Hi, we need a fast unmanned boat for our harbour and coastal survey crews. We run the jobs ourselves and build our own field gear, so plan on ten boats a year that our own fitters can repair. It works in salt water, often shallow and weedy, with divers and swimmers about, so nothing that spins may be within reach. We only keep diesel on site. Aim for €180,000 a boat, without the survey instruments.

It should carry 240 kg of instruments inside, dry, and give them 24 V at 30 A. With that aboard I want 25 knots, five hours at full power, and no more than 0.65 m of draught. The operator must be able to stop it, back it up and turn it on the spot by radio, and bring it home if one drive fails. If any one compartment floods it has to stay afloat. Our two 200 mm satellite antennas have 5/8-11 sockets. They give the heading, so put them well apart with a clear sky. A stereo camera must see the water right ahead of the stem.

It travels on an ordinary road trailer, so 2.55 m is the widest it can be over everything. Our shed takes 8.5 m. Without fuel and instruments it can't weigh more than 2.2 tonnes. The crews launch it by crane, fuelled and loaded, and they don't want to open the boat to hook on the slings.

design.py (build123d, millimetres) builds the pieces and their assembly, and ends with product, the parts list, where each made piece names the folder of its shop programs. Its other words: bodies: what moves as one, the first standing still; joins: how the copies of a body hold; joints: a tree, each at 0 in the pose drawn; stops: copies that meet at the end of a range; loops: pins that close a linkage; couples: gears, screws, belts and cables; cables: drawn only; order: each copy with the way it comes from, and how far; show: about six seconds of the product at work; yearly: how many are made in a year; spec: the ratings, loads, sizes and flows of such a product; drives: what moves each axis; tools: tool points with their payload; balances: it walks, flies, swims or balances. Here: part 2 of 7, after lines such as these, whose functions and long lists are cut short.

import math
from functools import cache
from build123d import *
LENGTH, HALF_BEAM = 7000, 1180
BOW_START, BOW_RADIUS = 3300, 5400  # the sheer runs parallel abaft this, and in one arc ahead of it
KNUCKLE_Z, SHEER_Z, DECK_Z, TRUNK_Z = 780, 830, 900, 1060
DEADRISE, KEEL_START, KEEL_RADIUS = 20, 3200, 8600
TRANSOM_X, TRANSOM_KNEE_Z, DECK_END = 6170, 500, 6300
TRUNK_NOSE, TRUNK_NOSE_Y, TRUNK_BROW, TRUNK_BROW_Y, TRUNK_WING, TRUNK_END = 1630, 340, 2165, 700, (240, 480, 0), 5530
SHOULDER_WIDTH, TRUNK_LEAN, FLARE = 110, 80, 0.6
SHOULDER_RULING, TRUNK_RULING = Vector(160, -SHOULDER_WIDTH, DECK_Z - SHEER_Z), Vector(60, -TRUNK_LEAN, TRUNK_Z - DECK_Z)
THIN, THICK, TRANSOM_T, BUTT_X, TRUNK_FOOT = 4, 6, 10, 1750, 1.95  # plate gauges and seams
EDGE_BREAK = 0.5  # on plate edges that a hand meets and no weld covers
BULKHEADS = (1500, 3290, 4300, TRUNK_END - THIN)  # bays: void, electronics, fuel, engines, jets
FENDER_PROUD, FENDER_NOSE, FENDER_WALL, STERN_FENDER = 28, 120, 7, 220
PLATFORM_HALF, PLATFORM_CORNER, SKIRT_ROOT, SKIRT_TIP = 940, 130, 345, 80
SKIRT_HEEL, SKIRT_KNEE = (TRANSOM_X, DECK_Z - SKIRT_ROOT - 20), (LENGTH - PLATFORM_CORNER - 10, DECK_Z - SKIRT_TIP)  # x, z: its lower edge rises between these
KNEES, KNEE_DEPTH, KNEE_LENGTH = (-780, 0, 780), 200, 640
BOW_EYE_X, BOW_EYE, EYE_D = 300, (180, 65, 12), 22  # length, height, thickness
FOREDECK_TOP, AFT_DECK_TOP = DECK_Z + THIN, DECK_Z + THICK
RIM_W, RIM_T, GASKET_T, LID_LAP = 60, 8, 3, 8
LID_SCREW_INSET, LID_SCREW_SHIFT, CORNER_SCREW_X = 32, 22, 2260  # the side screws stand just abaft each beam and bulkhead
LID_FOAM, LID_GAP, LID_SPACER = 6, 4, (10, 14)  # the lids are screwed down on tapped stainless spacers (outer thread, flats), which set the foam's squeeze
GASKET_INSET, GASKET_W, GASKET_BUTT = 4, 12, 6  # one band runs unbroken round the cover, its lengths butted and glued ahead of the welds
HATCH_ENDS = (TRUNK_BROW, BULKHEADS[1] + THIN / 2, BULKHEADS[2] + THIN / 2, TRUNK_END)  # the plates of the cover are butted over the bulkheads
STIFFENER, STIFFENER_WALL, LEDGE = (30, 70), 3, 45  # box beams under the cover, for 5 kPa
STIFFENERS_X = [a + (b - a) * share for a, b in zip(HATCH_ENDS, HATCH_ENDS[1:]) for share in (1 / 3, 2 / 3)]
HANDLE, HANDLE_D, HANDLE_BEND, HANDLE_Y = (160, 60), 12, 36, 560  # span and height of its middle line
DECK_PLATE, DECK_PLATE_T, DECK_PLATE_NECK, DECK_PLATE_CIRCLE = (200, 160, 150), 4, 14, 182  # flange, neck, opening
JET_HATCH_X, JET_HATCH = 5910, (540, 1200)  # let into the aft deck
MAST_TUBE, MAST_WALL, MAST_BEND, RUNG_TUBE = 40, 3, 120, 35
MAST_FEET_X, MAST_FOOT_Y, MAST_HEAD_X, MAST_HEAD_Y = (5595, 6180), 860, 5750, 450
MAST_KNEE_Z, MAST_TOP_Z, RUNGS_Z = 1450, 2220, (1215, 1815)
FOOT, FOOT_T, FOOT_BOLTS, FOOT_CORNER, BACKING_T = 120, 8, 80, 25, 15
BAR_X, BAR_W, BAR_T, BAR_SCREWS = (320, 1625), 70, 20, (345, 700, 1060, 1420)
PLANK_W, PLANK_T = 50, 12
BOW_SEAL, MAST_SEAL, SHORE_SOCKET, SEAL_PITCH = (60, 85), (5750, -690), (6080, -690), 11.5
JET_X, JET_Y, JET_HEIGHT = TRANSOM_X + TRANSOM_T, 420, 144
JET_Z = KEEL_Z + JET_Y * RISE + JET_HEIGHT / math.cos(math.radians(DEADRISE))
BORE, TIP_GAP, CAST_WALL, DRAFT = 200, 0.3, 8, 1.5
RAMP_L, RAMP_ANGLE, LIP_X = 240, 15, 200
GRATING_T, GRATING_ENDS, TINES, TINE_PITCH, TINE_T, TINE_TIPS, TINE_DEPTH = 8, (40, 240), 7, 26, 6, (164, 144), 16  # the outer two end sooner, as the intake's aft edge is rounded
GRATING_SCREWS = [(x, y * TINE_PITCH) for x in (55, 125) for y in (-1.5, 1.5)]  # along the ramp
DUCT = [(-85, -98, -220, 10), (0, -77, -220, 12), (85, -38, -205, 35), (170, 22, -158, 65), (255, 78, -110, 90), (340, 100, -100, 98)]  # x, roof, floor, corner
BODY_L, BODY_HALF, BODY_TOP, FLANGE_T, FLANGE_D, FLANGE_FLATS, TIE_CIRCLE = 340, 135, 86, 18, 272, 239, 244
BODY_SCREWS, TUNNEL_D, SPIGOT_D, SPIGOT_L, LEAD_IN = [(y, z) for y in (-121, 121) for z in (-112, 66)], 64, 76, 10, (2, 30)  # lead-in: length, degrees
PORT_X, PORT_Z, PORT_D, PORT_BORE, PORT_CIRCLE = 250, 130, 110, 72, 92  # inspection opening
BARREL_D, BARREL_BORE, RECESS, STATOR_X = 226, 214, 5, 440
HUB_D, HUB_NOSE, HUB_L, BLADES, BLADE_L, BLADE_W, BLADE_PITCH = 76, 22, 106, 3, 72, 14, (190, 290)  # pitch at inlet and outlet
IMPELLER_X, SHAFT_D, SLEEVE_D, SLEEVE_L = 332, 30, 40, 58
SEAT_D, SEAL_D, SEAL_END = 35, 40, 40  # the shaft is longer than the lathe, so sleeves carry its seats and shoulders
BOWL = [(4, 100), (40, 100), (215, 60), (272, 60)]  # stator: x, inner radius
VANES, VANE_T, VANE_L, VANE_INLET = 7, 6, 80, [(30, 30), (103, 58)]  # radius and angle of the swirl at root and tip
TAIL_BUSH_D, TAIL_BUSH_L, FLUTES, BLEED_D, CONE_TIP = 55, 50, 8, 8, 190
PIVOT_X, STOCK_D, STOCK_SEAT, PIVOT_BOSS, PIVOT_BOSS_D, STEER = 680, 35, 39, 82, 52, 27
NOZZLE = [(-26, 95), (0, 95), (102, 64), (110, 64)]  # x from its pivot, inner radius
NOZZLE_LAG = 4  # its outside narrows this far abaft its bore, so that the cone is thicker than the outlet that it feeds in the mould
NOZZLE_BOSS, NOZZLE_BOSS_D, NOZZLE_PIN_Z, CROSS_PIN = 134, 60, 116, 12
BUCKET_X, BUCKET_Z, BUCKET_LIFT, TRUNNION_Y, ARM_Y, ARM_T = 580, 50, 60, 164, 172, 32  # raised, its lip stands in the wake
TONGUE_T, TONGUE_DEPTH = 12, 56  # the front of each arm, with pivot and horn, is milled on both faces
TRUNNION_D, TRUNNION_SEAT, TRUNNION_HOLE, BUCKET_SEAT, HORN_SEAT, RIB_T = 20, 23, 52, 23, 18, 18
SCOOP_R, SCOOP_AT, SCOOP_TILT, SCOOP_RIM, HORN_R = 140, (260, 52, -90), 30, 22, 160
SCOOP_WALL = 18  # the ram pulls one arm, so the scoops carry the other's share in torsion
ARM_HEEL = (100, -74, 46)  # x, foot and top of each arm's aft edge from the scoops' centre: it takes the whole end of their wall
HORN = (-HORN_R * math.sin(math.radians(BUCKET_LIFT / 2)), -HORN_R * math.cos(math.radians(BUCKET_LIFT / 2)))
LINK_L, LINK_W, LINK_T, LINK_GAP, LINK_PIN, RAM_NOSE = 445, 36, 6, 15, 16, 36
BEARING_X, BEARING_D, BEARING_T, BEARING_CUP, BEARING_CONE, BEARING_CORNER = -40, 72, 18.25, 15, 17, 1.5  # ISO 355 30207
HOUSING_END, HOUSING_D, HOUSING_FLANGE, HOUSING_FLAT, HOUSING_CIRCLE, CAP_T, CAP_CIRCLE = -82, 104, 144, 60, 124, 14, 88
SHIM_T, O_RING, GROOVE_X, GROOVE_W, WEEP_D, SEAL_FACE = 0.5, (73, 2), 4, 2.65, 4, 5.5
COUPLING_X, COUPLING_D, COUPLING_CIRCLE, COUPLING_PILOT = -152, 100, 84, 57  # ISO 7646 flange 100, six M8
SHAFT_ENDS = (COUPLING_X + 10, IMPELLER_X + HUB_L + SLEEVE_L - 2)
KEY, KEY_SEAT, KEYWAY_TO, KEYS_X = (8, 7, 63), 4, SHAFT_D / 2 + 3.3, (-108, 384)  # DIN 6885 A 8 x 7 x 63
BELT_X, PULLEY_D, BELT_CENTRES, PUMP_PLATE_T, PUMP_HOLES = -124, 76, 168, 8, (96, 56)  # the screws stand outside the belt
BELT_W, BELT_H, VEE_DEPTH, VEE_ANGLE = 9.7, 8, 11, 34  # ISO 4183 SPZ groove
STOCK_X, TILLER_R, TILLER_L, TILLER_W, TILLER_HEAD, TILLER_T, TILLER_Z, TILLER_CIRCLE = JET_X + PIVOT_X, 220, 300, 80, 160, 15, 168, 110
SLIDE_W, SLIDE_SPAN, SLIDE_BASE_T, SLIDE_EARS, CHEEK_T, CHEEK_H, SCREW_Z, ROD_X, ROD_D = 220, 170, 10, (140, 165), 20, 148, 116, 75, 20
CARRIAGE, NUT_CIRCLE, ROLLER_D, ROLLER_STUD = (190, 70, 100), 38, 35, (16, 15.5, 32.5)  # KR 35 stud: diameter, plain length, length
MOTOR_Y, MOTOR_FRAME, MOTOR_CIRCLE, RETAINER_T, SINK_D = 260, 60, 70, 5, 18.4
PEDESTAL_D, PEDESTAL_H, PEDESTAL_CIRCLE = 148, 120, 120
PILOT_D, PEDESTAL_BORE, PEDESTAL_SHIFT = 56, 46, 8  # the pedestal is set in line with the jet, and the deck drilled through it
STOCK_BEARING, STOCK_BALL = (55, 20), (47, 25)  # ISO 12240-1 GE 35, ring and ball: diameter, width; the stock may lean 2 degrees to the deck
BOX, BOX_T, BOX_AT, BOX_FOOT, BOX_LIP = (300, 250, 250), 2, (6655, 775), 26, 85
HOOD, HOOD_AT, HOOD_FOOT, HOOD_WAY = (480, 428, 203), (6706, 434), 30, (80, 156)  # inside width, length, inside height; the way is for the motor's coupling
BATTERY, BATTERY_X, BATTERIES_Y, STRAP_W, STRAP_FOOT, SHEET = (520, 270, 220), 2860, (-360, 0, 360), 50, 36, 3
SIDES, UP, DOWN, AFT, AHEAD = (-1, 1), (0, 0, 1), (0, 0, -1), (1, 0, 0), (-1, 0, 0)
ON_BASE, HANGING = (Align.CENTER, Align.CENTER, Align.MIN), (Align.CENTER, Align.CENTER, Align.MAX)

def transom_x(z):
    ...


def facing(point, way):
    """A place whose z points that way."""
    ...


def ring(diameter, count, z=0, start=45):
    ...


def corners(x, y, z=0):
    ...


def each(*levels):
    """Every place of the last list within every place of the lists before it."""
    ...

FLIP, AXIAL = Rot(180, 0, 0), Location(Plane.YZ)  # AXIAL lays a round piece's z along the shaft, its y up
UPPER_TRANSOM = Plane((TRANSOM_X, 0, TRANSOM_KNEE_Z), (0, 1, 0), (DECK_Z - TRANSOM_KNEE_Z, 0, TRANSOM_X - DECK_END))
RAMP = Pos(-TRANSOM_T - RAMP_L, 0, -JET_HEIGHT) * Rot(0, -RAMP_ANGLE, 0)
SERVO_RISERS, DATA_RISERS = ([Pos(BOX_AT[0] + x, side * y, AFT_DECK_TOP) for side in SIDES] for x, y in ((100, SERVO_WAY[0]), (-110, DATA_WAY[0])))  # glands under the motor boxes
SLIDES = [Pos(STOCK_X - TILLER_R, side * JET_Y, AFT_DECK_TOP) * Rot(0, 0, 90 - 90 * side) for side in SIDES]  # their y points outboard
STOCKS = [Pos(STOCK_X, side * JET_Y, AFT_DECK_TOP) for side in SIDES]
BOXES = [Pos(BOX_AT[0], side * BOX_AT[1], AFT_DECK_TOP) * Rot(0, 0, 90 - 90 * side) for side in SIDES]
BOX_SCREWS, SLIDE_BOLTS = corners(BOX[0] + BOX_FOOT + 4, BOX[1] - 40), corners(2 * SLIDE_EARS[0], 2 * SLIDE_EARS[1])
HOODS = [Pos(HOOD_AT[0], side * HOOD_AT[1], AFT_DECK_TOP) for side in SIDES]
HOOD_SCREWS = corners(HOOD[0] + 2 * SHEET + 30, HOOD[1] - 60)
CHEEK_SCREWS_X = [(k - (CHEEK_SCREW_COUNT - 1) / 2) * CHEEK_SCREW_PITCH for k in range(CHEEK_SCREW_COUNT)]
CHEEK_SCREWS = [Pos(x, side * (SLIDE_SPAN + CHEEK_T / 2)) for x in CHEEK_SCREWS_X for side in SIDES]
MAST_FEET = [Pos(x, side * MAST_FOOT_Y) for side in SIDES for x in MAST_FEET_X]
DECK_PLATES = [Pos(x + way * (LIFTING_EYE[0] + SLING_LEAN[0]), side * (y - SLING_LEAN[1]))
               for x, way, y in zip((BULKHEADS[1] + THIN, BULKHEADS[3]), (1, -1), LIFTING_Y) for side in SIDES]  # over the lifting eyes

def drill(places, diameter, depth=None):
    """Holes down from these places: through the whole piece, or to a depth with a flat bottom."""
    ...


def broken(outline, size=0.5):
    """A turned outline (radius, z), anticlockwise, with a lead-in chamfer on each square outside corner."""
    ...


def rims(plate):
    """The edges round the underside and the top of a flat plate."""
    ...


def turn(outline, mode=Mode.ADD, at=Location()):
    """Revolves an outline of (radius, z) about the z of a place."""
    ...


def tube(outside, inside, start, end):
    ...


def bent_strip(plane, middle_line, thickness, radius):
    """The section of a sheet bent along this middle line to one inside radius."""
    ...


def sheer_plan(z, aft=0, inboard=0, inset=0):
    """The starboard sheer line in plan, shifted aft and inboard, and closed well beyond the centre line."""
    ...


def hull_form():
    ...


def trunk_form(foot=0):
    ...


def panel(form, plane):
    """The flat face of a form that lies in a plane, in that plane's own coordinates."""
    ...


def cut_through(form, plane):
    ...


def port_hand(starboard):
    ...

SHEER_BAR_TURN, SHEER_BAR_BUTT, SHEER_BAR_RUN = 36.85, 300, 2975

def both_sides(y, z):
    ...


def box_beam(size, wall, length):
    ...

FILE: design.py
def make_king_plank():
    """Tapped backing under the centre bar, ahead of the collision bulkhead"""
    with BuildPart() as bar:
        with Locations((BAR_X[0], 0)):
            Box(BULKHEADS[0] - BAR_X[0], PLANK_W, PLANK_T, align=(Align.MIN, Align.CENTER, Align.CENTER))
        drill([Pos(x, 0) for x in BAR_SCREWS], 8)
    return bar.part


def make_aft_deck():
    deck = panel(hull_form(), Plane.XY.offset(DECK_Z))
    with BuildPart() as plate:
        with BuildSketch():
            add(deck)
            split(bisect_by=Plane.YZ.offset(TRUNK_END))
            with Locations((LENGTH, 0)):
                RectangleRounded(LENGTH - TRANSOM_X + PLATFORM_CORNER, 2 * PLATFORM_HALF, PLATFORM_CORNER, align=(Align.MAX, Align.CENTER))
            with Locations((JET_HATCH_X, 0)):
                RectangleRounded(JET_HATCH[0] + 4, JET_HATCH[1] + 4, 62, mode=Mode.SUBTRACT)
        extrude(amount=THICK, dir=UP)
        chamfer(plate.edges().group_by(Axis.Z)[-1], EDGE_BREAK)
        decked = Pos(0, 0, -AFT_DECK_TOP)
        drill(each(MAST_FEET, corners(FOOT_BOLTS, FOOT_BOLTS)), 11)
        drill(each(decked, SLIDES, SLIDE_BOLTS), 9)
        drill(each(decked, STOCKS, ring(PEDESTAL_CIRCLE, 4)), 9)
        drill(each(decked, STOCKS), PILOT_D + 2 * PEDESTAL_SHIFT)
        drill(each(decked, BOXES, BOX_SCREWS), 6)
        drill(each(decked, HOODS, HOOD_SCREWS), 6)
        drill(each(decked, SERVO_RISERS), 25.5)  # motor leads
        drill(each(decked, DATA_RISERS), 20.5)
        drill([Pos(*MAST_SEAL), Pos(*SHORE_SOCKET)], 41)
    return plate.part


def skirt_plate():
    with BuildPart() as skirt:
        line = [(TRANSOM_X, PLATFORM_HALF - THIN / 2), (LENGTH - THIN / 2, PLATFORM_HALF - THIN / 2), (LENGTH - THIN / 2, 0)]
        extrude(bent_strip(Plane.XY.offset(DECK_Z), line, THIN, PLATFORM_CORNER - THIN), amount=SKIRT_ROOT + 30, dir=DOWN)
        with BuildSketch(Plane.XZ):
            Polygon((TRANSOM_X, 0), (LENGTH + 1, 0), (LENGTH + 1, DECK_Z - SKIRT_TIP), SKIRT_KNEE, SKIRT_HEEL, align=None)
        extrude(amount=HALF_BEAM, both=True, mode=Mode.SUBTRACT)
        split(bisect_by=UPPER_TRANSOM.offset(THICK))
    return skirt.part


def make_starboard_skirt():
    with BuildPart() as skirt:
        add(skirt_plate())
        underside = skirt.faces().filter_by(lambda face: face.normal_at().Z < -0.5)
        chamfer([edge for edge in underside.edges() if edge.length > 2 * THIN], EDGE_BREAK)
    return skirt.part


def make_port_skirt():
    return port_hand(make_starboard_skirt())


def make_platform_knee():
    with BuildPart() as knee:
        with BuildSketch():
            Polygon((0, 0), (transom_x(DECK_Z - KNEE_DEPTH) - DECK_END, -KNEE_DEPTH), (KNEE_LENGTH, -40), (KNEE_LENGTH, 0), align=None)
        extrude(amount=THICK)
        drill([Pos(0.7 * KNEE_LENGTH, -50)], EYE_D)  # shackle of a stern line or tie-down
    return knee.part


def fender_section(plane):
    """A hollow D, its back on the plane's y axis."""
    half = (SHEER_Z - KNUCKLE_Z) / 2 - 1
    with BuildSketch(plane) as d:
        for wall, mode in ((0, Mode.ADD), (FENDER_WALL, Mode.SUBTRACT)):
            with BuildLine():
                back = Polyline((FENDER_PROUD - half + 6, half - wall), (wall, half - wall), (wall, wall - half), (FENDER_PROUD - half + 6, wall - half))
                ThreePointArc(back @ 1, (FENDER_PROUD - wall, 0), back @ 0)
            make_face(mode=mode)
    return d.sketch


def make_fender():
    centre = Axis((BOW_START, HALF_BEAM - BOW_RADIUS, 0), UP)
    swing = math.degrees(math.acos((BOW_RADIUS - HALF_BEAM) / (BOW_RADIUS - FENDER_NOSE)))
    nose = Axis((BOW_START - (BOW_RADIUS - FENDER_NOSE) * math.sin(math.radians(swing)), 0, 0), UP)
    d = fender_section(Plane((BOW_START, HALF_BEAM + THICK, (SHEER_Z + KNUCKLE_Z) / 2), (0, 1, 0), AFT))
    with BuildPart() as fender:
        extrude(d, amount=SHEER_BAR_RUN + FENDER_PROUD, dir=AFT)
        revolve(d, centre, swing)
        revolve(d.rotate(centre, swing), nose, 90 - swing)
        mirror(about=Plane.XZ)
    return fender.part


def make_stern_fender():
    with BuildPart() as fender:
        extrude(fender_section(Plane((0, 0, 0), UP, AFT)), amount=STERN_FENDER / 2, both=True)
    return fender.part


def hatch_outline(k, inset, fore, aft):
    """The trunk's top over bay k, drawn in from its edge, and from the bulkheads fore and aft that it shares with other bays."""
    wing = Plane((TRUNK_BROW, TRUNK_BROW_Y, 0), z_dir=(TRUNK_WING[1], -TRUNK_WING[0], 0))
    with BuildSketch() as outline:
        add(sheer_plan(0, SHOULDER_RULING.X + TRUNK_RULING.X, SHOULDER_WIDTH + TRUNK_LEAN, inset))
        for edge in (Plane.ZX, wing.offset(inset), Plane.YZ.offset(HATCH_ENDS[k] + (fore if k else inset))):
            split(bisect_by=edge)
        split(bisect_by=Plane.YZ.offset(HATCH_ENDS[k + 1] - (aft if k < 2 else inset)), keep=Keep.BOTTOM)
        mirror(about=Plane.XZ)
    return outline.sketch


def trunk_edge(x, inset):
    """Half the width of the trunk's top, drawn in from its edge."""
    ahead = max(BOW_START + SHOULDER_RULING.X + TRUNK_RULING.X - x, 0)
    return HALF_BEAM - SHOULDER_WIDTH - TRUNK_LEAN - BOW_RADIUS + math.sqrt((BOW_RADIUS - inset) ** 2 - ahead ** 2)


def over_bay(k, places):
    return [place for place in places if HATCH_ENDS[k] < place.position.X < HATCH_ENDS[k + 1]]


def hatch_screws(k):
    """Of the screws round the edge of the cover and along its cross seals, those over bay k. Cover and rims are drilled together once both are welded."""
    half, butts = trunk_edge(TRUNK_END, LID_SCREW_INSET), [x + LID_SCREW_SHIFT for x in HATCH_ENDS[1:3]]
    brow = [Pos(TRUNK_BROW + LID_SCREW_INSET, TRUNK_BROW_Y * n / 4) for n in (-3, -1, 1, 3)]
    stern = [Pos(TRUNK_END - LID_SCREW_INSET, half * n / 3) for n in range(-3, 4)]
    across = [Pos(x, half * n / 2) for x in butts for n in (-1, 0, 1)]
    along = [Pos(x, side * trunk_edge(x, LID_SCREW_INSET)) for x in (CORNER_SCREW_X, *butts, *(x + LID_SCREW_SHIFT for x in STIFFENERS_X)) for side in SIDES]
    return over_bay(k, brow + stern + across + along)


def hatch_rim(k):
    with BuildPart() as rim:
        extrude(hatch_outline(k, 0, 0, 0), amount=RIM_T, dir=UP)
        extrude(hatch_outline(k, RIM_W, RIM_W, RIM_W), amount=RIM_T, dir=UP, mode=Mode.SUBTRACT)
        drill(hatch_screws(k), LID_SPACER[0])
    return rim.part


def hatch_gasket(k):
    """A ring round the first bay, and a U round each of the others, whose legs butt on the band ahead."""
    with BuildPart() as band:
        extrude(hatch_outline(k, GASKET_INSET, -GASKET_BUTT, GASKET_BUTT), amount=LID_FOAM, dir=UP)
        extrude(hatch_outline(k, GASKET_INSET + GASKET_W, -GASKET_BUTT, GASKET_BUTT + GASKET_W), amount=LID_FOAM, dir=UP, mode=Mode.SUBTRACT)
    return band.part


def cover_plate(k):
    """The butt welds are dressed flush underneath, where they cross the gasket."""
    with BuildPart() as lid:
        extrude(hatch_outline(k, -LID_LAP, 0, 0), amount=THIN, dir=UP)
        chamfer([edge for edge in rims(lid) if round(edge.center().X) not in HATCH_ENDS[1:3]], EDGE_BREAK)  # the butts stay square
        drill(hatch_screws(k), 6.6)
        for place in over_bay(k, DECK_PLATES):
            drill([place], DECK_PLATE[1] + 1)
            drill(each(place, ring(DECK_PLATE_CIRCLE, 4)), 6.6)
    return lid.part


def make_fore_rim():
    return hatch_rim(0)


def make_tank_rim():
    return hatch_rim(1)


def make_engine_rim():
    return hatch_rim(2)


def make_fore_gasket():
    return hatch_gasket(0)


def make_tank_gasket():
    return hatch_gasket(1)


def make_engine_gasket():
    return hatch_gasket(2)


def make_fore_cover():
    return cover_plate(0)


def make_mid_cover():
    return cover_plate(1)


def make_aft_cover():
    return cover_plate(2)


def make_cover_handle():
    """Takes a hand or a sling."""
    span, height = HANDLE
    with BuildPart() as handle:
        with BuildLine(Plane.YZ) as bow:
            FilletPolyline((-span / 2, 0), (-span / 2, height), (span / 2, height), (span / 2, 0), radius=HANDLE_BEND)
        with BuildSketch(Plane(origin=(0, -span / 2, 0))):
            Circle(HANDLE_D / 2)
        sweep(path=bow.wire())
    return handle.part


def angle_bar(leg, wall, length):
    with BuildPart() as bar:
        with BuildSketch(Plane.YZ):
            Polygon((0, 0), (leg, 0), (leg, wall), (wall, wall), (wall, leg), (0, leg), align=None)
        extrude(amount=length / 2, both=True)
    return bar.part


def stiffener_length(k):
    return 2 * round(trunk_edge(STIFFENERS_X[k] - STIFFENER[0] / 2, RIM_W + 5))


def stiffener(k):
    return box_beam(STIFFENER, STIFFENER_WALL, stiffener_length(k))


def make_first_stiffener():
    return stiffener(0)


def make_second_stiffener():
    return stiffener(1)


def make_lid_stiffener():
    return stiffener(2)


def ledge(k):
    """A knee between rim and coaming, on which a stiffener's end rests."""
    wall = cut_through(trunk_form(), Plane.YZ.offset(STIFFENERS_X[k] - RIM_T / 2))
    rim, seat = trunk_edge(STIFFENERS_X[k], RIM_W), LID_Z - STIFFENER[1]
    with BuildPart() as knee:
        with BuildSketch():
            Polygon((rim, LID_Z), (rim, seat), (rim - LEDGE, seat), (rim - LEDGE, seat - 20), (rim + 4 * LEDGE, DECK_Z), (rim + 4 * LEDGE, LID_Z), align=None)
            add(wall, mode=Mode.INTERSECT)
        extrude(amount=RIM_T, dir=UP)
    return knee.part


def make_first_ledge():
    return ledge(0)


def make_second_ledge():
    return ledge(1)


def make_lid_ledge():
    return ledge(2)


JET_HATCH_SCREWS = [Pos(side * (JET_HATCH[0] / 2 - 20), y) for side in SIDES for y in range(-480, 481, 240)] + corners(240, JET_HATCH[1] - 40)


def jet_hatch_layer(lap, thickness, hole, open_middle=True):
    with BuildPart() as layer:
        with BuildSketch():
            RectangleRounded(JET_HATCH[0] + 2 * lap, JET_HATCH[1] + 2 * lap, 60 + lap)
            if open_middle:
                RectangleRounded(JET_HATCH[0] - 80, JET_HATCH[1] - 80, 20, mode=Mode.SUBTRACT)
        extrude(amount=thickness)
        drill(JET_HATCH_SCREWS, hole)
    return layer.part


def make_jet_rim():
    return jet_hatch_layer(25, RIM_T, LID_SPACER[0])


def make_jet_gasket():
    return jet_hatch_layer(0, LID_FOAM, LID_SPACER[1] + 3)


def make_jet_lid():
    return jet_hatch_layer(0, THIN, 6.6, open_middle=False)


# ---------------------------------------------------------------- waterjet

# The patternmaker's fillets in the inside corners of the castings are left off
SOLE_UNDER = -JET_HEIGHT - THICK  # flush with the bottom plating
ARM_FRONT = (Vector(-22, 0, 26), Vector(HORN[0] - 36, 0, HORN[1] - 24))  # top and foot of the front edge of the bucket's arms
BODY_ANODES = [facing((130, side * (BORE / 2 + 22), -85), (0, side, 0)) for side in SIDES]
STATOR_ANODE, NOZZLE_ANODE = facing((62, 0, -BORE / 2 - 22), DOWN), facing((62, 0, -102), DOWN)
BUCKET_ANODE = facing(Vector(SCOOP_AT) + (SCOOP_R + 12, 0, 0), AFT)
NOZZLE_GATE = facing((18, NOZZLE[1][1] + CAST_WALL + 1, 0), (0, 1, 0))
BOLT_SEATS, BOLT_SEAT_D = each(AXIAL, ring(FLANGE_D + 16, 4, FLANGE_T + 7)), 63  # spot faces behind the stator's flange
INSPECTION = Pos(PORT_X, 0, PORT_Z)
TRUNNIONS = [facing((BUCKET_X - STATOR_X, side * TRUNNION_Y, BUCKET_Z), (0, side, 0)) for side in SIDES]
PIVOTS = [facing((PIVOT_X - STATOR_X, 0, side * PIVOT_BOSS), (0, 0, side)) for side in SIDES]


def boss(places, diameter, depth):
    """Drafted bosses down from these faces."""
    with Locations(*places):
        Cone(diameter / 2 + depth * math.tan(math.radians(DRAFT)), diameter / 2, depth, align=HANGING)


def relieved_bore(end, length):
    """The end of a long bore on the shaft, opened out so that the rest is one seat."""
    return [(SHAFT_D / 2 + 0.5, end), (SHAFT_D / 2 + 0.5, end - length + 1), (SHAFT_D / 2, end - length)]


def drafted(outline, half_width, mode=Mode.ADD):
    """A slab of this side outline (x, z), drafted both ways from the parting at y = 0."""
    with BuildSketch(Plane.XZ) as side:
        Polygon(*outline, align=None)
    with BuildPart() as slab:
        extrude(side.sketch, amount=half_width, both=True, taper=DRAFT)
    add(slab.part, mode=mode)


@cache
def duct(wall=0):
    """The waterway from the intake up to the impeller, or with a wall, its outside."""
    half = BORE / 2 + wall
    crown = half * math.tan(math.radians(DRAFT + 0.5))
    with BuildPart() as way:
        for x, roof, floor, corner in DUCT:
            top, bottom = roof + 1.25 * wall, floor - 1.25 * wall
            with BuildSketch(Plane.YZ.offset(x)) as row:
                Polygon((0, bottom), (half, bottom + crown), (half, top - crown), (0, top), (-half, top - crown), (-half, bottom + crown), align=None)
                fillet([v for v in row.vertices() if abs(v.X) > 1], corner + wall)
        loft()
    return way.part


def barrel_flange(stock):
    """The flange at each end of the impeller housing: its face on x = 0, its cone toward +x."""
    with BuildPart() as flange:
        turn([(0, -7.5 * stock), (FLANGE_D / 2, -stock), (FLANGE_D / 2, FLANGE_T), (0, FLANGE_T + 20)], at=AXIAL)
        if stock:
            flat = FLANGE_FLATS / 2 + 2 * stock
            drafted([(-FLANGE_D, -flat), (FLANGE_D, -flat), (FLANGE_D, flat), (-FLANGE_D, flat)], FLANGE_D, Mode.INTERSECT)
        else:
            Box(FLANGE_D, 2 * FLANGE_D, FLANGE_FLATS, mode=Mode.INTERSECT)
    return flange.part


@cache
def body_outside(stock=0):
    with BuildPart() as body:
        add(duct(CAST_WALL))
        with Locations((FLANGE_T / 2, 0, SOLE_UNDER + 7)):
            Box(BODY_L - FLANGE_T, FLANGE_D, 2 * FLANGE_D, align=(Align.MIN, Align.CENTER, Align.MIN), mode=Mode.INTERSECT)
        sole = SOLE_UNDER + 16
        drafted([(-5.6, SOLE_UNDER), (LIP_X + 30, SOLE_UNDER), (LIP_X + 30, sole), (FLANGE_T + 2, sole), (FLANGE_T + 2, BODY_TOP), (-5.6, BODY_TOP)], BODY_HALF)
        turn([(0, 0), (TUNNEL_D / 2 + 12, 0), (TUNNEL_D / 2 + 10, LIP_X + 30), (0, LIP_X + 30)], at=AXIAL)  # shaft tunnel
        with Locations(Pos(BODY_L, 0) * Rot(0, 0, 180)):
            add(barrel_flange(stock))
        turn([(0, -110), (PORT_D / 2, -110), (PORT_D / 2, 3), (0, 8)], at=INSPECTION)
        boss(BODY_ANODES, 36, 24)
    return body.part


@cache
def body_core():
    with BuildPart() as core:
        add(duct())
        turn([(0, DUCT[0][0]), (TUNNEL_D / 2, DUCT[0][0]), (TUNNEL_D / 2, BODY_L - RECESS), (BORE / 2 + 2, BODY_L - RECESS), (BORE / 2 + 2, BODY_L + 60), (0, BODY_L + 70)], at=AXIAL)
        turn([(0, -110), (PORT_BORE / 2, -110), (PORT_BORE / 2, 40), (0, 44)], at=INSPECTION)
    return core.part


def make_jet_body():
    front, back = AXIAL * FLIP, Pos(BODY_L, 0, 0) * AXIAL
    with BuildPart() as body:
        add(body_outside())
        add(body_core(), mode=Mode.SUBTRACT)
        split(bisect_by=Plane.YZ)
        split(bisect_by=Plane.YZ.offset(BODY_L), keep=Keep.BOTTOM)
        drill([INSPECTION * Pos(0, 0, 10)], PORT_D + 10, 10)
        drill([front], SPIGOT_D, SPIGOT_L)
        with Locations(front):  # lead-in for the O-ring
            Cone(SPIGOT_D / 2, SPIGOT_D / 2 + LEAD_IN[0] * math.tan(math.radians(LEAD_IN[1])), LEAD_IN[0], align=HANGING, mode=Mode.SUBTRACT)
        drill(each(front, ring(HOUSING_CIRCLE, 4) + [Pos(y, -z) for y, z in BODY_SCREWS]), 10, FLANGE_T + 9)
        drill([back], BARREL_D, RECESS)
        drill(each(back, [Rot(0, 0, side * DEADRISE) for side in SIDES], ring(TIE_CIRCLE, 4)), 10, FLANGE_T + 9)  # four for each side of the boat
        drill(each(INSPECTION, ring(PORT_CIRCLE, 4)), 6, 17)
        drill(BODY_ANODES, 6, 14)
    return body.part


def make_grating():
    """The pad under the ramp, to which the tines are welded."""
    start, end = GRATING_ENDS
    with BuildPart() as pad:
        with BuildSketch():
            with Locations(((start + end) / 2, 0)):
                RectangleRounded(end - start, (TINES - 0.5) * TINE_PITCH, 4)
        extrude(amount=GRATING_T)
        drill([Pos(*at) for at in GRATING_SCREWS], 8)
    return pad.part


def grating_tine(tip):
    """Stands on edge, flush with the bottom; its tip is free, so that weed slides off."""
    nose, heel = ((RAMP * Pos(x, 0, -GRATING_T)).position for x in GRATING_ENDS)
    depth = TINE_DEPTH
    with BuildPart() as tine:
        with BuildSketch() as side:
            Polygon((nose.X, nose.Z), (nose.X + 2 * depth, SOLE_UNDER), (tip, SOLE_UNDER), (tip, SOLE_UNDER + depth), (heel.X, heel.Z), align=None)
            fillet(side.vertices().group_by(Axis.X)[-1], TINE_T)
        extrude(amount=TINE_T)
    return tine.part


def make_grating_tine():
    return grating_tine(TINE_TIPS[0])


def make_outer_tine():
    return grating_tine(TINE_TIPS[1])


def inspection_disc(thickness, bore=0):
    with BuildPart() as disc:
        Cylinder(PORT_D / 2, thickness, align=ON_BASE)
        drill(ring(PORT_CIRCLE, 4), 6.6)
        if bore:
            drill([Pos()], bore)
    return disc.part


def make_inspection_cover():
    return inspection_disc(THICK)


def make_inspection_gasket():
    return inspection_disc(GASKET_T, PORT_BORE)


def turned(outline):
    with BuildPart() as piece:
        turn(outline)
    return piece.part


def keyway(start, end):
    with Locations((0, 0, start)):
        Box(KEYWAY_TO, KEY[0], end - start, align=(Align.MIN, Align.CENTER, Align.MIN), mode=Mode.SUBTRACT)


CONE_X = BEARING_X - BEARING_T + BEARING_CONE  # the sleeve's shoulder
BEARING_SLEEVE = broken([(SHAFT_D / 2, CONE_X - 2 * BEARING_CONE + 0.5), (SEAT_D / 2 + 0.008, CONE_X - 2 * BEARING_CONE + 0.5), (SEAT_D / 2 + 0.008, CONE_X),  # seat m5
                         (SEAL_D / 2, CONE_X), (SEAL_D / 2, SEAL_END - 4.5), (SEAL_D / 2 + 2, SEAL_END - 4.5), (SEAL_D / 2 + 2, SEAL_END), *relieved_bore(SEAL_END, 26)])


def make_bearing_sleeve():
    return turned(BEARING_SLEEVE)


SPACER_WALL = 2.3


def make_shaft_spacer():
    return turned(tube(SEAT_D, SEAT_D - 2 * SPACER_WALL, SEAL_END, IMPELLER_X))


def make_jet_shaft():
    with BuildPart() as shaft:
        turn(tube(SHAFT_D - 0.04, 0, *SHAFT_ENDS))
        with BuildSketch(Plane.YZ.offset(SHAFT_D / 2 - KEY_SEAT)):
            with Locations(*[(0, x) for x in KEYS_X]):
                SlotOverall(KEY[2], KEY[0], rotation=90)
        extrude(amount=KEY[1], mode=Mode.SUBTRACT)
        drill([facing((0, 0, SHAFT_ENDS[0]), DOWN), Pos(0, 0, SHAFT_ENDS[1])], 12, 30)
    return shaft.part


HOUSING = broken([(BEARING_D / 2, HOUSING_END + SHIM_T), (HOUSING_D / 2, HOUSING_END + SHIM_T), (HOUSING_D / 2, -TRANSOM_T - CAP_T), (HOUSING_FLANGE / 2, -TRANSOM_T - CAP_T),
                  (HOUSING_FLANGE / 2, -TRANSOM_T), (SPIGOT_D / 2 - 0.025, -TRANSOM_T), (SPIGOT_D / 2 - 0.025, SPIGOT_L - 0.5), (29, SPIGOT_L - 0.5), (29, -4), (22, -4),
                  (22, BEARING_X + 10), (31, BEARING_X + 10), (31, BEARING_X), (BEARING_D / 2, BEARING_X)])
GREASE_PORTS = [facing((side * HOUSING_D / 2, 0, BEARING_X - BEARING_T), (side, 0, 0)) for side in SIDES]  # between the cups: lithium complex NLGI 2 every 100 hours


def make_bearing_housing():
    with BuildPart() as housing:
        turn(HOUSING)
        drill(ring(HOUSING_CIRCLE, 4), 11)
        drill(each(facing((0, 0, HOUSING_END + SHIM_T), DOWN), ring(CAP_CIRCLE, 4)), 8, 20)
        turn(tube(SPIGOT_D, O_RING[0], GROOVE_X, GROOVE_X + GROOVE_W), Mode.SUBTRACT)
        drill([facing((0, -HOUSING_D / 2, BEARING_X + 13), (0, -1, 0))], WEEP_D, HOUSING_D / 2)  # what passes the face seal drains here, short of the bearings
        drill(GREASE_PORTS, 6, HOUSING_D / 2)
        split(bisect_by=Plane.ZX.offset(-HOUSING_FLAT))  # room for the weld of ramp and transom
    return housing.part


def make_bearing_shim():
    """Cut from the gauge that leaves the taper rollers 0.02 to 0.12 of end play."""
    with BuildPart() as shim:
        turn(tube(HOUSING_D, BEARING_D + 0.5, 0, SHIM_T))
        drill(ring(CAP_CIRCLE, 4), 9)
    return shim.part


CAP = broken([(36, HOUSING_END - CAP_T), (HOUSING_D / 2, HOUSING_END - CAP_T), (HOUSING_D / 2, HOUSING_END), (BEARING_D / 2 - 0.025, HOUSING_END),
              (BEARING_D / 2 - 0.025, BEARING_X - 2 * BEARING_T), (31, BEARING_X - 2 * BEARING_T), (31, HOUSING_END - CAP_T + 8), (36, HOUSING_END - CAP_T + 8)])


def make_bearing_cap():
    with BuildPart() as cap:
        turn(CAP)
        drill(ring(CAP_CIRCLE, 4), 9)
    return cap.part


def vee_groove(z, depth=VEE_DEPTH):
    top, foot = BELT_W / 2, BELT_W / 2 - depth * math.tan(math.radians(VEE_ANGLE / 2))
    return [(PULLEY_D / 2, z - top), (PULLEY_D / 2 - depth, z - foot), (PULLEY_D / 2 - depth, z + foot), (PULLEY_D / 2, z + top)]


COUPLING = broken([(COUPLING_PILOT / 2, COUPLING_X), (COUPLING_D / 2, COUPLING_X), (COUPLING_D / 2, BELT_X - 10), (PULLEY_D / 2, BELT_X - 10), (PULLEY_D / 2, BELT_X + 10),
                   (25, BELT_X + 10), (25, CONE_X - 2 * BEARING_CONE), (SHAFT_D / 2, CONE_X - 2 * BEARING_CONE), (SHAFT_D / 2, COUPLING_X + 8), (COUPLING_PILOT / 2, COUPLING_X + 8)])


def make_coupling_flange():
    with BuildPart() as flange:
        turn(COUPLING)
        turn(vee_groove(BELT_X)[::-1], Mode.SUBTRACT)
        keyway(COUPLING_X, CONE_X)
        drill(each(Pos(0, 0, COUPLING_X) * FLIP, ring(COUPLING_CIRCLE, 6, start=30)), 8, 15)
    return flange.part


HUB = broken([(SHAFT_D / 2, 0), (SEAL_D / 2 + 3, 0), (HUB_D / 2, HUB_NOSE), (HUB_D / 2, HUB_L), *relieved_bore(HUB_L, 18)])
BLADE_START = HUB_NOSE + 4


def blade_turn(share):
    """The degrees that a blade has turned at this share of its length, its pitch growing evenly."""
    inlet, outlet = BLADE_PITCH
    return 360 * BLADE_L / (outlet - inlet) * math.log(1 + share * (outlet - inlet) / inlet)


def along_blade(outline, rows=12):
    """A cross section carried from the leading to the trailing edge."""
    with BuildPart() as screw:
        loft([Pos(0, 0, BLADE_START + BLADE_L * k / rows) * Rot(0, 0, blade_turn(k / rows)) * outline for k in range(rows + 1)])
    return screw.part


def impeller_blades(radius):
    """Blades of progressive pitch that don't overlap, so that the wax leaves a two-part die."""
    with BuildSketch() as root:
        with Locations((HUB_D / 2 - 6, 0)):
            Rectangle(radius - HUB_D / 2 + 6, BLADE_W, align=(Align.MIN, Align.CENTER))
    with BuildPart() as blade:
        add(along_blade(root.sketch.face()))
        with Locations(*[Rot(0, 0, blade_turn(end)) * Pos(BORE / 2, SIDES[end] * 10, BLADE_START + end * BLADE_L) for end in (0, 1)]):  # blunt leading and trailing edges
            Box(BORE, 20, 20, mode=Mode.SUBTRACT)
    return [Rot(0, 0, 360 * k / BLADES) * blade.part for k in range(BLADES)]


def make_impeller():
    with BuildPart() as impeller:
        turn(HUB, at=Rot(0, 0, -12))
        add(impeller_blades(BORE / 2 + 2))
        Cylinder(BORE / 2 - TIP_GAP, 3 * HUB_L, rotation=(0, 0, -12), mode=Mode.INTERSECT)
        keyway(0, HUB_L)
    return impeller.part


SLEEVE = broken(tube(SLEEVE_D - 0.15, SHAFT_D, 0, SLEEVE_L))
BARREL_L = STATOR_X - BODY_L + 2 * RECESS
BARREL = broken(tube(BARREL_D - 0.1, BARREL_BORE, 0, BARREL_L), 1)
WEAR_RING = broken(tube(BARREL_BORE + 0.06, BORE, 0, BARREL_L), 1)


def make_tail_sleeve():
    return turned(SLEEVE)


RING_SCREW = facing((0, BARREL_D / 2, 3 * RECESS), (0, 1, 0))  # pegs the stainless liner against turning when grit wedges a blade


def make_impeller_housing():
    with BuildPart() as barrel:
        turn(BARREL)
        drill([RING_SCREW], 6, 20)
    return barrel.part


def make_wear_ring():
    with BuildPart() as liner:
        turn(WEAR_RING)
        drill([RING_SCREW], 6.2, 20)
    return liner.part


def make_shaft_washer():
    return turned(tube(SLEEVE_D - 2, 13, 0, THICK))

def flared(rows, wall=0, prints=0, mode=Mode.ADD):
    """A round body along x that narrows in two arcs between its middle rows of (x, radius), with core prints of that length at both ends."""
    start, wide, narrow, end = (Vector(x, r + wall) for x, r in rows)
    with BuildSketch(Plane.XY.rotated((25, 0, 0))) as half:
        with BuildLine():
            TangentArc(wide, (wide + narrow) / 2, tangent=(1, 0))
            TangentArc(narrow, (wide + narrow) / 2, tangent=(-1, 0))
            Polyline(narrow, end + (prints - wall / 4, 0), (end.X + prints + (end.Y - wall) / 4, 0), (start.X - 1.2 * prints, 0), start - (prints, 0), wide)
        make_face()
    revolve(half.sketch, Axis.X, mode=mode)


def trunnion_ribs():
    """Webs that lead the bucket's pull from the trunnions into the flange."""
    reach, start, end = TRUNNION_Y - 10, FLANGE_T / 2, BUCKET_X - STATOR_X
    with BuildPart() as ribs:
        with BuildSketch(Plane.YZ.offset(start)):
            edge = RIB_T / 2 - reach * math.tan(math.radians(DRAFT))
            Polygon((0, -RIB_T / 2), (reach, -edge), (reach, edge), (0, RIB_T / 2), (-reach, edge), (-reach, -edge), align=None)
        extrude(amount=end - start)
        with BuildSketch():
            Polygon((start, 20 - FLANGE_D / 2), (end, 1 - reach), (end, reach - 1), (start, FLANGE_D / 2 - 20), align=None)
        extrude(amount=RIB_T, both=True, mode=Mode.INTERSECT)
    return ribs.part


@cache
def stator_outside(stock=0):
    ribs = trunnion_ribs()
    with BuildPart() as stator:
        flared(BOWL, CAST_WALL)
        add(barrel_flange(stock))
        boss(each(TRUNNIONS, Pos(0, 0, stock)), 38, 135 + stock)
        with Locations((0, 0, BUCKET_Z)):
            add(ribs)
        for pivot in PIVOTS:
            turn([(0, -40), (PIVOT_BOSS_D / 2, -40), (PIVOT_BOSS_D / 2, stock), (0, 2.5 * stock)], at=pivot)
        boss([STATOR_ANODE], 36, 30)
    return stator.part


def stator_vane():
    """Meets the swirl at its own angle, and turns it along the shaft."""
    with BuildPart() as vane:
        for radius, angle in VANE_INLET:
            camber = VANE_L * math.tan(math.radians(angle / 2))
            with BuildLine(mode=Mode.PRIVATE) as middle:
                TangentArc((RECESS + 7 + VANE_L, camber / 3), (RECESS + 7, -2 * camber / 3), tangent=(-1, 0))
            with BuildSketch(Plane.XY.offset(radius)):
                SlotArc(middle.edge(), VANE_T)
        loft()
    return vane.part


@cache
def stator_core():
    hub = [(TAIL_BUSH_D / 2 - 3, RECESS - 3), (HUB_D / 2, RECESS - 3), (HUB_D / 2, VANE_L), (11, CONE_TIP), (0, CONE_TIP), (0, CONE_TIP - CAST_WALL), (6, CONE_TIP - CAST_WALL), (TAIL_BUSH_D / 2 - 3, VANE_L + 10)]
    vane = stator_vane()
    with BuildPart() as core:
        flared(BOWL, prints=50)
        turn(hub, Mode.SUBTRACT, AXIAL)
        with Locations(*[Rot(360 * k / VANES, 0, 0) for k in range(VANES)]):
            add(vane, mode=Mode.SUBTRACT)
    return core.part


def make_stator():
    front = AXIAL * FLIP
    with BuildPart() as stator:
        add(stator_outside())
        add(stator_core(), mode=Mode.SUBTRACT)
        drill([front], BARREL_D, RECESS)
        drill([front], TAIL_BUSH_D, RECESS + TAIL_BUSH_L)
        drill([Pos(CONE_TIP, 0, 0) * AXIAL], BLEED_D, 2 * CAST_WALL)  # the pump's pressure drives water along the tail bush's flutes and out here
        drill(each(front, ring(TIE_CIRCLE, 4)), 11, 2 * FLANGE_T)
        drill(BOLT_SEATS, BOLT_SEAT_D, 8)
        drill(TRUNNIONS, TRUNNION_D, TRUNNION_SEAT)
        drill(TRUNNIONS, 16, TRUNNION_HOLE)
        drill(PIVOTS, STOCK_SEAT, 15)
        drill([STATOR_ANODE], 6, 14)
    return stator.part


@cache
def nozzle_outside():
    mouth, *cone, outlet = NOZZLE
    with BuildPart() as nozzle:
        flared([mouth, *((x + NOZZLE_LAG, r) for x, r in cone), outlet], CAST_WALL)
        boss([facing((0, 0, side * NOZZLE_BOSS), (0, 0, side)) for side in SIDES], NOZZLE_BOSS_D, 47)
        boss([NOZZLE_ANODE], 36, 36)
        boss([NOZZLE_GATE], 20, 12)
    return nozzle.part


@cache
def nozzle_core():
    mouth = NOZZLE[0][0]
    with BuildPart() as core:
        flared(NOZZLE, prints=40)
        with BuildSketch():  # the mouth is cut back at each side to swing round the stator
            Polygon((mouth - 20, -110), (mouth + 30, -110), (mouth - 1, -22), (mouth - 1, 22), (mouth + 30, 110), (mouth - 20, 110), align=None)
        extrude(amount=110, both=True)
    return core.part


def make_nozzle():
    with BuildPart() as nozzle:
        add(nozzle_outside())
        add(nozzle_core(), mode=Mode.SUBTRACT)
        drill([Pos()], STOCK_D)
        drill([facing((0, 0, side * NOZZLE_PIN_Z), (0, 1, 0)) for side in SIDES], CROSS_PIN)
        drill([NOZZLE_ANODE], 6, 14)
    return nozzle.part


ARM_SLOPE, STOCK_NOTCH = math.tan(math.radians(1.1)), STOCK_D + 7
SCOOPS = [Pos(SCOOP_AT[0], side * SCOOP_AT[1], SCOOP_AT[2]) * Rot(90, 0, 180) for side in SIDES]
TONGUE_TIPS = Plane((ARM_FRONT[0] + ARM_FRONT[1]) / 2, ARM_FRONT[0] - ARM_FRONT[1], (ARM_FRONT[0] - ARM_FRONT[1]).cross(Vector(0, 1, 0)))  # x up the front edge, z ahead of it
TONGUE_FACES = [facing((0, way * TONGUE_T / 2, 0), (0, way, 0)) for way in SIDES]


@cache
def bucket_hollow():
    """The inside of the scoops, and all that lies ahead of their tilted rim."""
    with BuildPart() as hollow:
        with Locations(*SCOOPS):
            Sphere(SCOOP_R - SCOOP_WALL)
        with Locations(Pos(SCOOP_AT[0], 0, SCOOP_AT[2]) * Rot(0, 90 - SCOOP_TILT, 0) * Pos(0, 0, SCOOP_RIM)):
            Box(3 * SCOOP_R, 3 * SCOOP_R, 2 * SCOOP_R, align=HANGING)
        with BuildSketch(Plane.XY.rotated((0, BUCKET_LIFT, 0))):  # the stock stands in this notch when the bucket is up; it lies above the stream
            with Locations((PIVOT_X - BUCKET_X + STOCK_NOTCH / 2, 0)):
                SlotOverall(2 * STOCK_NOTCH, STOCK_NOTCH, align=(Align.MAX, Align.CENTER))
        extrude(amount=3 * SCOOP_R)
    return hollow.part


@cache
def bucket_arms():
    (middle, _, drop), (heel, foot, top) = SCOOP_AT, ARM_HEEL
    with BuildPart() as arms:
        with BuildSketch(Plane.XZ.offset(-ARM_Y)) as side:
            Polygon(*[(p.X, p.Z) for p in ARM_FRONT], (middle, HORN[1] - 32), (middle + heel, drop + foot), (middle + heel, drop + top), (middle, 32), align=None)
            fillet(side.vertices().sort_by(Axis.X)[:2], 16)
        extrude(amount=ARM_T, both=True)
        with BuildSketch():
            Polygon(*[(middle + x, ARM_Y + way * (ARM_T / 2 - abs(x) * ARM_SLOPE)) for way in SIDES for x in (-390, 0, heel + 7)[::-way]], align=None)
        extrude(amount=2 * SCOOP_R, both=True, mode=Mode.INTERSECT)
        mirror(about=Plane.XZ)
    return arms.part


@cache
def bucket_scoops():
    with BuildPart() as scoops:
        with Locations(*SCOOPS):
            Sphere(SCOOP_R)
        with Locations((SCOOP_AT[0], 0, SCOOP_AT[2])):  # they end inside the arms
            Box(3 * SCOOP_R, 2 * ARM_Y, 3 * SCOOP_R, mode=Mode.INTERSECT)
        boss([BUCKET_ANODE], 36, 27)
    return scoops.part


def make_bucket():
    """Two scoops that split the stream and throw it ahead 30 to 40 degrees down, under the hull; drawn lowered, its pivot at the origin."""
    with BuildPart() as bucket:
        add(bucket_scoops())
        add(bucket_hollow(), mode=Mode.SUBTRACT)
        add(bucket_arms())
        with Locations(*each(Location(TONGUE_TIPS), [Pos(0, side * ARM_Y + way * (TONGUE_T + ARM_T) / 2) for side in SIDES for way in SIDES])):
            Box(2 * HORN_R, ARM_T, 2 * TONGUE_DEPTH, mode=Mode.SUBTRACT)
        drill([facing((0, 0, 0), (0, 1, 0))], BUCKET_SEAT)
        drill([facing((HORN[0], 0, HORN[1]), (0, 1, 0))], HORN_SEAT)
        drill([BUCKET_ANODE], 6, 14)
    return bucket.part


def make_bucket_link():
    """One of a pair that takes the horn and the rod's eye between them, on pins in double shear."""
    with BuildPart() as link:
        with BuildSketch():
            SlotCenterToCenter(LINK_L, LINK_W)
        extrude(amount=LINK_T)
        drill(both_sides(LINK_L / 2, 0), LINK_PIN)
    return link.part


def make_link_spacer():
    with BuildPart() as spacer:
        with BuildSketch():
            RectangleRounded(LINK_L / 5, LINK_W - 10, 4)
        extrude(amount=LINK_GAP)
    return spacer.part


PIN_FOOT = PIVOT_BOSS - 12  # stock and pintle stop 3 short of the floors of their seats, for the welded hull's tolerance
STOCK_TOP = AFT_DECK_TOP + TILLER_Z - 2 - round(JET_Z)
HUB_PIN_Z = PEDESTAL_H + 18


def make_steering_stock():
    with BuildPart() as stock:
        with Locations((0, 0, PIN_FOOT)):
            Cylinder(STOCK_D / 2 - 0.03, STOCK_TOP - PIN_FOOT, align=ON_BASE)
        drill([facing((0, 0, z), (0, 1, 0)) for z in (NOZZLE_PIN_Z, AFT_DECK_TOP + HUB_PIN_Z - JET_Z)], CROSS_PIN)
    return stock.part


PINTLE = broken([(0, PIN_FOOT), (STOCK_D / 2 - 0.03, PIN_FOOT), (STOCK_D / 2 - 0.03, NOZZLE_BOSS), (0, NOZZLE_BOSS)], 1)


def make_pintle():
    with BuildPart() as pin:
        turn(PINTLE)
        drill([facing((0, 0, NOZZLE_PIN_Z), (0, 1, 0))], CROSS_PIN)
    return pin.part


# ---------------------------------------------------------------- steering gear

STOCK_BEARING_Z, PEDESTAL_SEAT = PEDESTAL_H - STOCK_BEARING[1] / 2, STOCK_BEARING[0] - 0.04  # seat P7
HUB_FOOT = STOCK_BEARING_Z + STOCK_BALL[1] / 2  # the hub stands on the ball, and hangs stock and nozzle from it
PEDESTAL = broken([(PEDESTAL_BORE / 2, -THICK), (PILOT_D / 2, -THICK), (PILOT_D / 2, 0), (PEDESTAL_D / 2, 0), (PEDESTAL_D / 2, 14), (42, 14), (35, 40), (35, PEDESTAL_H), (PEDESTAL_SEAT / 2, PEDESTAL_H),
                   (PEDESTAL_SEAT / 2, PEDESTAL_H - STOCK_BEARING[1]), (PEDESTAL_BORE / 2, PEDESTAL_H - STOCK_BEARING[1])])
TILLER_HUB = broken([(STOCK_D / 2, HUB_FOOT), (30, HUB_FOOT), (30, TILLER_Z - 13), (68, TILLER_Z - 13), (68, TILLER_Z), (PILOT_D / 2, TILLER_Z), (PILOT_D / 2, TILLER_Z + TILLER_T),
                     (STOCK_D / 2, TILLER_Z + TILLER_T)])


def make_pedestal():
    with BuildPart() as pedestal:
        turn(PEDESTAL)
        drill(ring(PEDESTAL_CIRCLE, 4), 9)
    return pedestal.part


def make_tiller_hub():
    with BuildPart() as hub:
        turn(TILLER_HUB)
        drill(ring(TILLER_CIRCLE, 6, TILLER_Z, 30), 6)
        drill([facing((0, 0, HUB_PIN_Z), (0, 1, 0))], CROSS_PIN)
    return hub.part


TILLER_SLOT = (-TILLER_R - 14, ROLLER_D + 38, ROLLER_D + 0.1)  # milled: middle, length, width


def make_tiller():
    with BuildPart() as tiller:
        with BuildSketch() as plan:
            Circle(TILLER_HEAD / 2)
            RectangleRounded(TILLER_L, TILLER_W, 20, align=(Align.MAX, Align.CENTER))
            fillet(plan.vertices().filter_by_position(Axis.X, -TILLER_HEAD / 2, 0), 20)
            with Locations((TILLER_SLOT[0], 0)):
                SlotOverall(*TILLER_SLOT[1:], mode=Mode.SUBTRACT)
        extrude(amount=TILLER_T)
        drill([Pos()], PILOT_D + 0.3)
        drill(ring(TILLER_CIRCLE, 6, start=30), 6.6)
    return tiller.part


def make_slide_base():
    with BuildPart() as base:
        with BuildSketch():
            Rectangle(SLIDE_W + 10, 2 * SLIDE_SPAN)
            with Locations(*[(0, side * SLIDE_EARS[1]) for side in SIDES]):
                SlotOverall(2 * SLIDE_EARS[0] + 56, 56)
        extrude(amount=SLIDE_BASE_T)
        drill(SLIDE_BOLTS, 9)
        with Locations(*each(CHEEK_SCREWS, FLIP)):
            CounterSinkHole(4.5, SINK_D / 2, counter_sink_angle=90)
    return base.part


CHEEK_FOOT = SLIDE_BASE_T - SCREW_Z
ROD_SOCKET, FIXED_BEARING, LOOSE_BEARING = 12, (12, 32, 15.9), (10, 26, 8)  # 3201 and 6000


def cheek():
    """An end plate of the slide: the screw's axis at the origin, its inner face on z = 0."""
    with BuildPart() as plate:
        with BuildSketch() as face:
            with Locations((0, CHEEK_FOOT)):
                Rectangle(SLIDE_W, CHEEK_H, align=(Align.CENTER, Align.MIN))
            fillet(face.vertices().group_by(Axis.Y)[-1], 25)
        extrude(amount=CHEEK_T)
        drill(each(both_sides(ROD_X, 0), FLIP), ROD_D, ROD_SOCKET)
        drill([facing((x, CHEEK_FOOT, CHEEK_T / 2), (0, -1, 0)) for x in CHEEK_SCREWS_X], 8, 22)
    return plate.part


def make_inner_cheek():
    with BuildPart() as plate:
        add(cheek())
        drill([FLIP], LOOSE_BEARING[1], ROD_SOCKET)
    return plate.part


def make_outer_cheek():
    with BuildPart() as plate:
        add(cheek())
        drill([Pos(0, 0, CHEEK_T)], FIXED_BEARING[1], FIXED_BEARING[2])
        drill([Pos()], 26)
        drill(ring(MOTOR_CIRCLE, 4, CHEEK_T), 5, CHEEK_T - 4)
    return plate.part


def make_bearing_retainer():
    with BuildPart() as plate:
        with BuildSketch():
            RectangleRounded(MOTOR_FRAME + 6, MOTOR_FRAME + 6, 6)
        extrude(amount=RETAINER_T)
        drill([Pos()], 26)
        drill(ring(MOTOR_CIRCLE, 4), 5.5)
    return plate.part


GUIDE_ROD_L = 2 * (SLIDE_SPAN + ROD_SOCKET) - 1


def make_guide_rod():
    with BuildPart() as rod:
        Cylinder(ROD_D / 2 - 0.02, GUIDE_ROD_L)
    return rod.part


def make_carriage():
    with BuildPart() as block:
        with BuildSketch():
            RectangleRounded(CARRIAGE[0], CARRIAGE[2], 12)
        extrude(amount=CARRIAGE[1] / 2, both=True)
        drill([Pos()], 28)
        drill(both_sides(ROD_X, 0), ROD_D + 3)
        drill(ring(NUT_CIRCLE, 4, CARRIAGE[1] / 2), 5, 16)
        drill([facing((0, CARRIAGE[2] / 2, 0), (0, 1, 0))], ROLLER_STUD[0], CARRIAGE[2] / 2)  # KR 35 stud: reamed, then M16 x 1.5
    return block.part


def make_motor_box():
    half, foot, top = (BOX[0] - BOX_T) / 2, BOX[0] / 2 + BOX_FOOT, BOX[2] - BOX_T / 2
    with BuildPart() as box:
        line = [(-foot, BOX_T / 2), (-half, BOX_T / 2), (-half, top), (half, top), (half, BOX_T / 2), (foot, BOX_T / 2)]
        extrude(bent_strip(Plane.XZ, line, BOX_T, 3), amount=BOX[1] / 2, both=True)
        drill(BOX_SCREWS, 6.6)
    return box.part


def box_wall(height):
    with BuildPart() as wall:
        with BuildSketch() as face:
            Rectangle(BOX[0] - 2 * BOX_T, height, align=(Align.CENTER, Align.MAX))
            fillet(face.vertices().group_by(Axis.Y)[-1], 3.2)
        extrude(amount=BOX_T)
    return wall.part


def make_box_end():
    return box_wall(BOX[2] - BOX_T - 1)


def make_box_brow():
    return box_wall(BOX_LIP)


def make_tiller_hood():
    """Keeps hands off tiller, screw and coupling."""
    with BuildPart() as hood:
        extrude(bent_strip(Plane.XZ, channel(HOOD[0], HOOD[2], SHEET, HOOD_FOOT), SHEET, 4), amount=HOOD[1] / 2, both=True)
        drill(HOOD_SCREWS, 6.6)
    return hood.part


def make_inner_hood_end():
    """Stops 6 above the deck, so that water runs out."""
    with BuildPart() as plate:
        with BuildSketch() as face:
            Rectangle(HOOD[0], HOOD[2] - 6, align=(Align.CENTER, Align.MAX))
            fillet(face.vertices().group_by(Axis.Y)[-1], 4.2)
        extrude(amount=SHEET)
    return plate.part


def make_outer_hood_end():
    with BuildPart() as plate:
        add(make_inner_hood_end())
        with Locations((STOCK_X - TILLER_R - HOOD_AT[0], -HOOD[2], 0)):
            Box(HOOD_WAY[0], 2 * HOOD_WAY[1], 4 * SHEET, mode=Mode.SUBTRACT)
    return plate.part


# ---------------------------------------------------------------- mast

MAST_RAKE = math.degrees(math.atan2(MAST_HEAD_X - MAST_FEET_X[0], MAST_TOP_Z - AFT_DECK_TOP - FOOT_T / 2))


def hoop_points(rake):
    """The corners of a hoop's centre line in its own plane, from the middle of its feet."""
    stretch, foot = 1 / math.cos(math.radians(rake)), AFT_DECK_TOP + FOOT_T / 2
    half = [(MAST_FOOT_Y, 0), (MAST_FOOT_Y, (MAST_KNEE_Z - foot) * stretch), (MAST_HEAD_Y, (MAST_TOP_Z - foot) * stretch)]
    return [(-y, z) for y, z in half] + half[::-1]


@cache
def hoop(rake, wall=MAST_WALL):
    with BuildPart() as bent:
        with BuildLine() as centre:
            FilletPolyline(*hoop_points(rake), radius=MAST_BEND)
        with BuildSketch(Plane((-MAST_FOOT_Y, 0, 0), AFT, (0, 1, 0))):
            Circle(MAST_TUBE / 2)
            Circle(MAST_TUBE / 2 - wall, mode=Mode.SUBTRACT)
        sweep(path=centre.wire())
    return bent.part


def make_fore_hoop():
    return hoop(MAST_RAKE)


def make_aft_hoop():
    return hoop(0)


def rung_geometry(z):
    """A rung's distance from the centre line, its legs' lean, its length between their axes and the fore leg's slant."""
    lean = math.atan2(MAST_FOOT_Y - MAST_HEAD_Y, MAST_TOP_Z - MAST_KNEE_Z) * (z > MAST_KNEE_Z)
    rake = math.tan(math.radians(MAST_RAKE))
    span = MAST_FEET_X[1] - MAST_FEET_X[0] - (z - AFT_DECK_TOP - FOOT_T / 2) * rake
    return MAST_FOOT_Y - (z - MAST_KNEE_Z) * math.tan(lean), math.degrees(lean), span, math.degrees(math.atan(rake * math.cos(lean)))


RUNG_TRIM = 11


def rung(z):
    _, _, span, slant = rung_geometry(z)
    with BuildPart() as coped:
        turn(tube(RUNG_TUBE, RUNG_TUBE - 2 * MAST_WALL, RUNG_TRIM - span, -RUNG_TRIM), at=AXIAL)
        drill([Pos(), Pos(-span, 0) * Rot(0, slant, 0)], MAST_TUBE)
    return coped.part


def make_lower_rung():
    return rung(RUNGS_Z[0])


def make_upper_rung():
    return rung(RUNGS_Z[1])
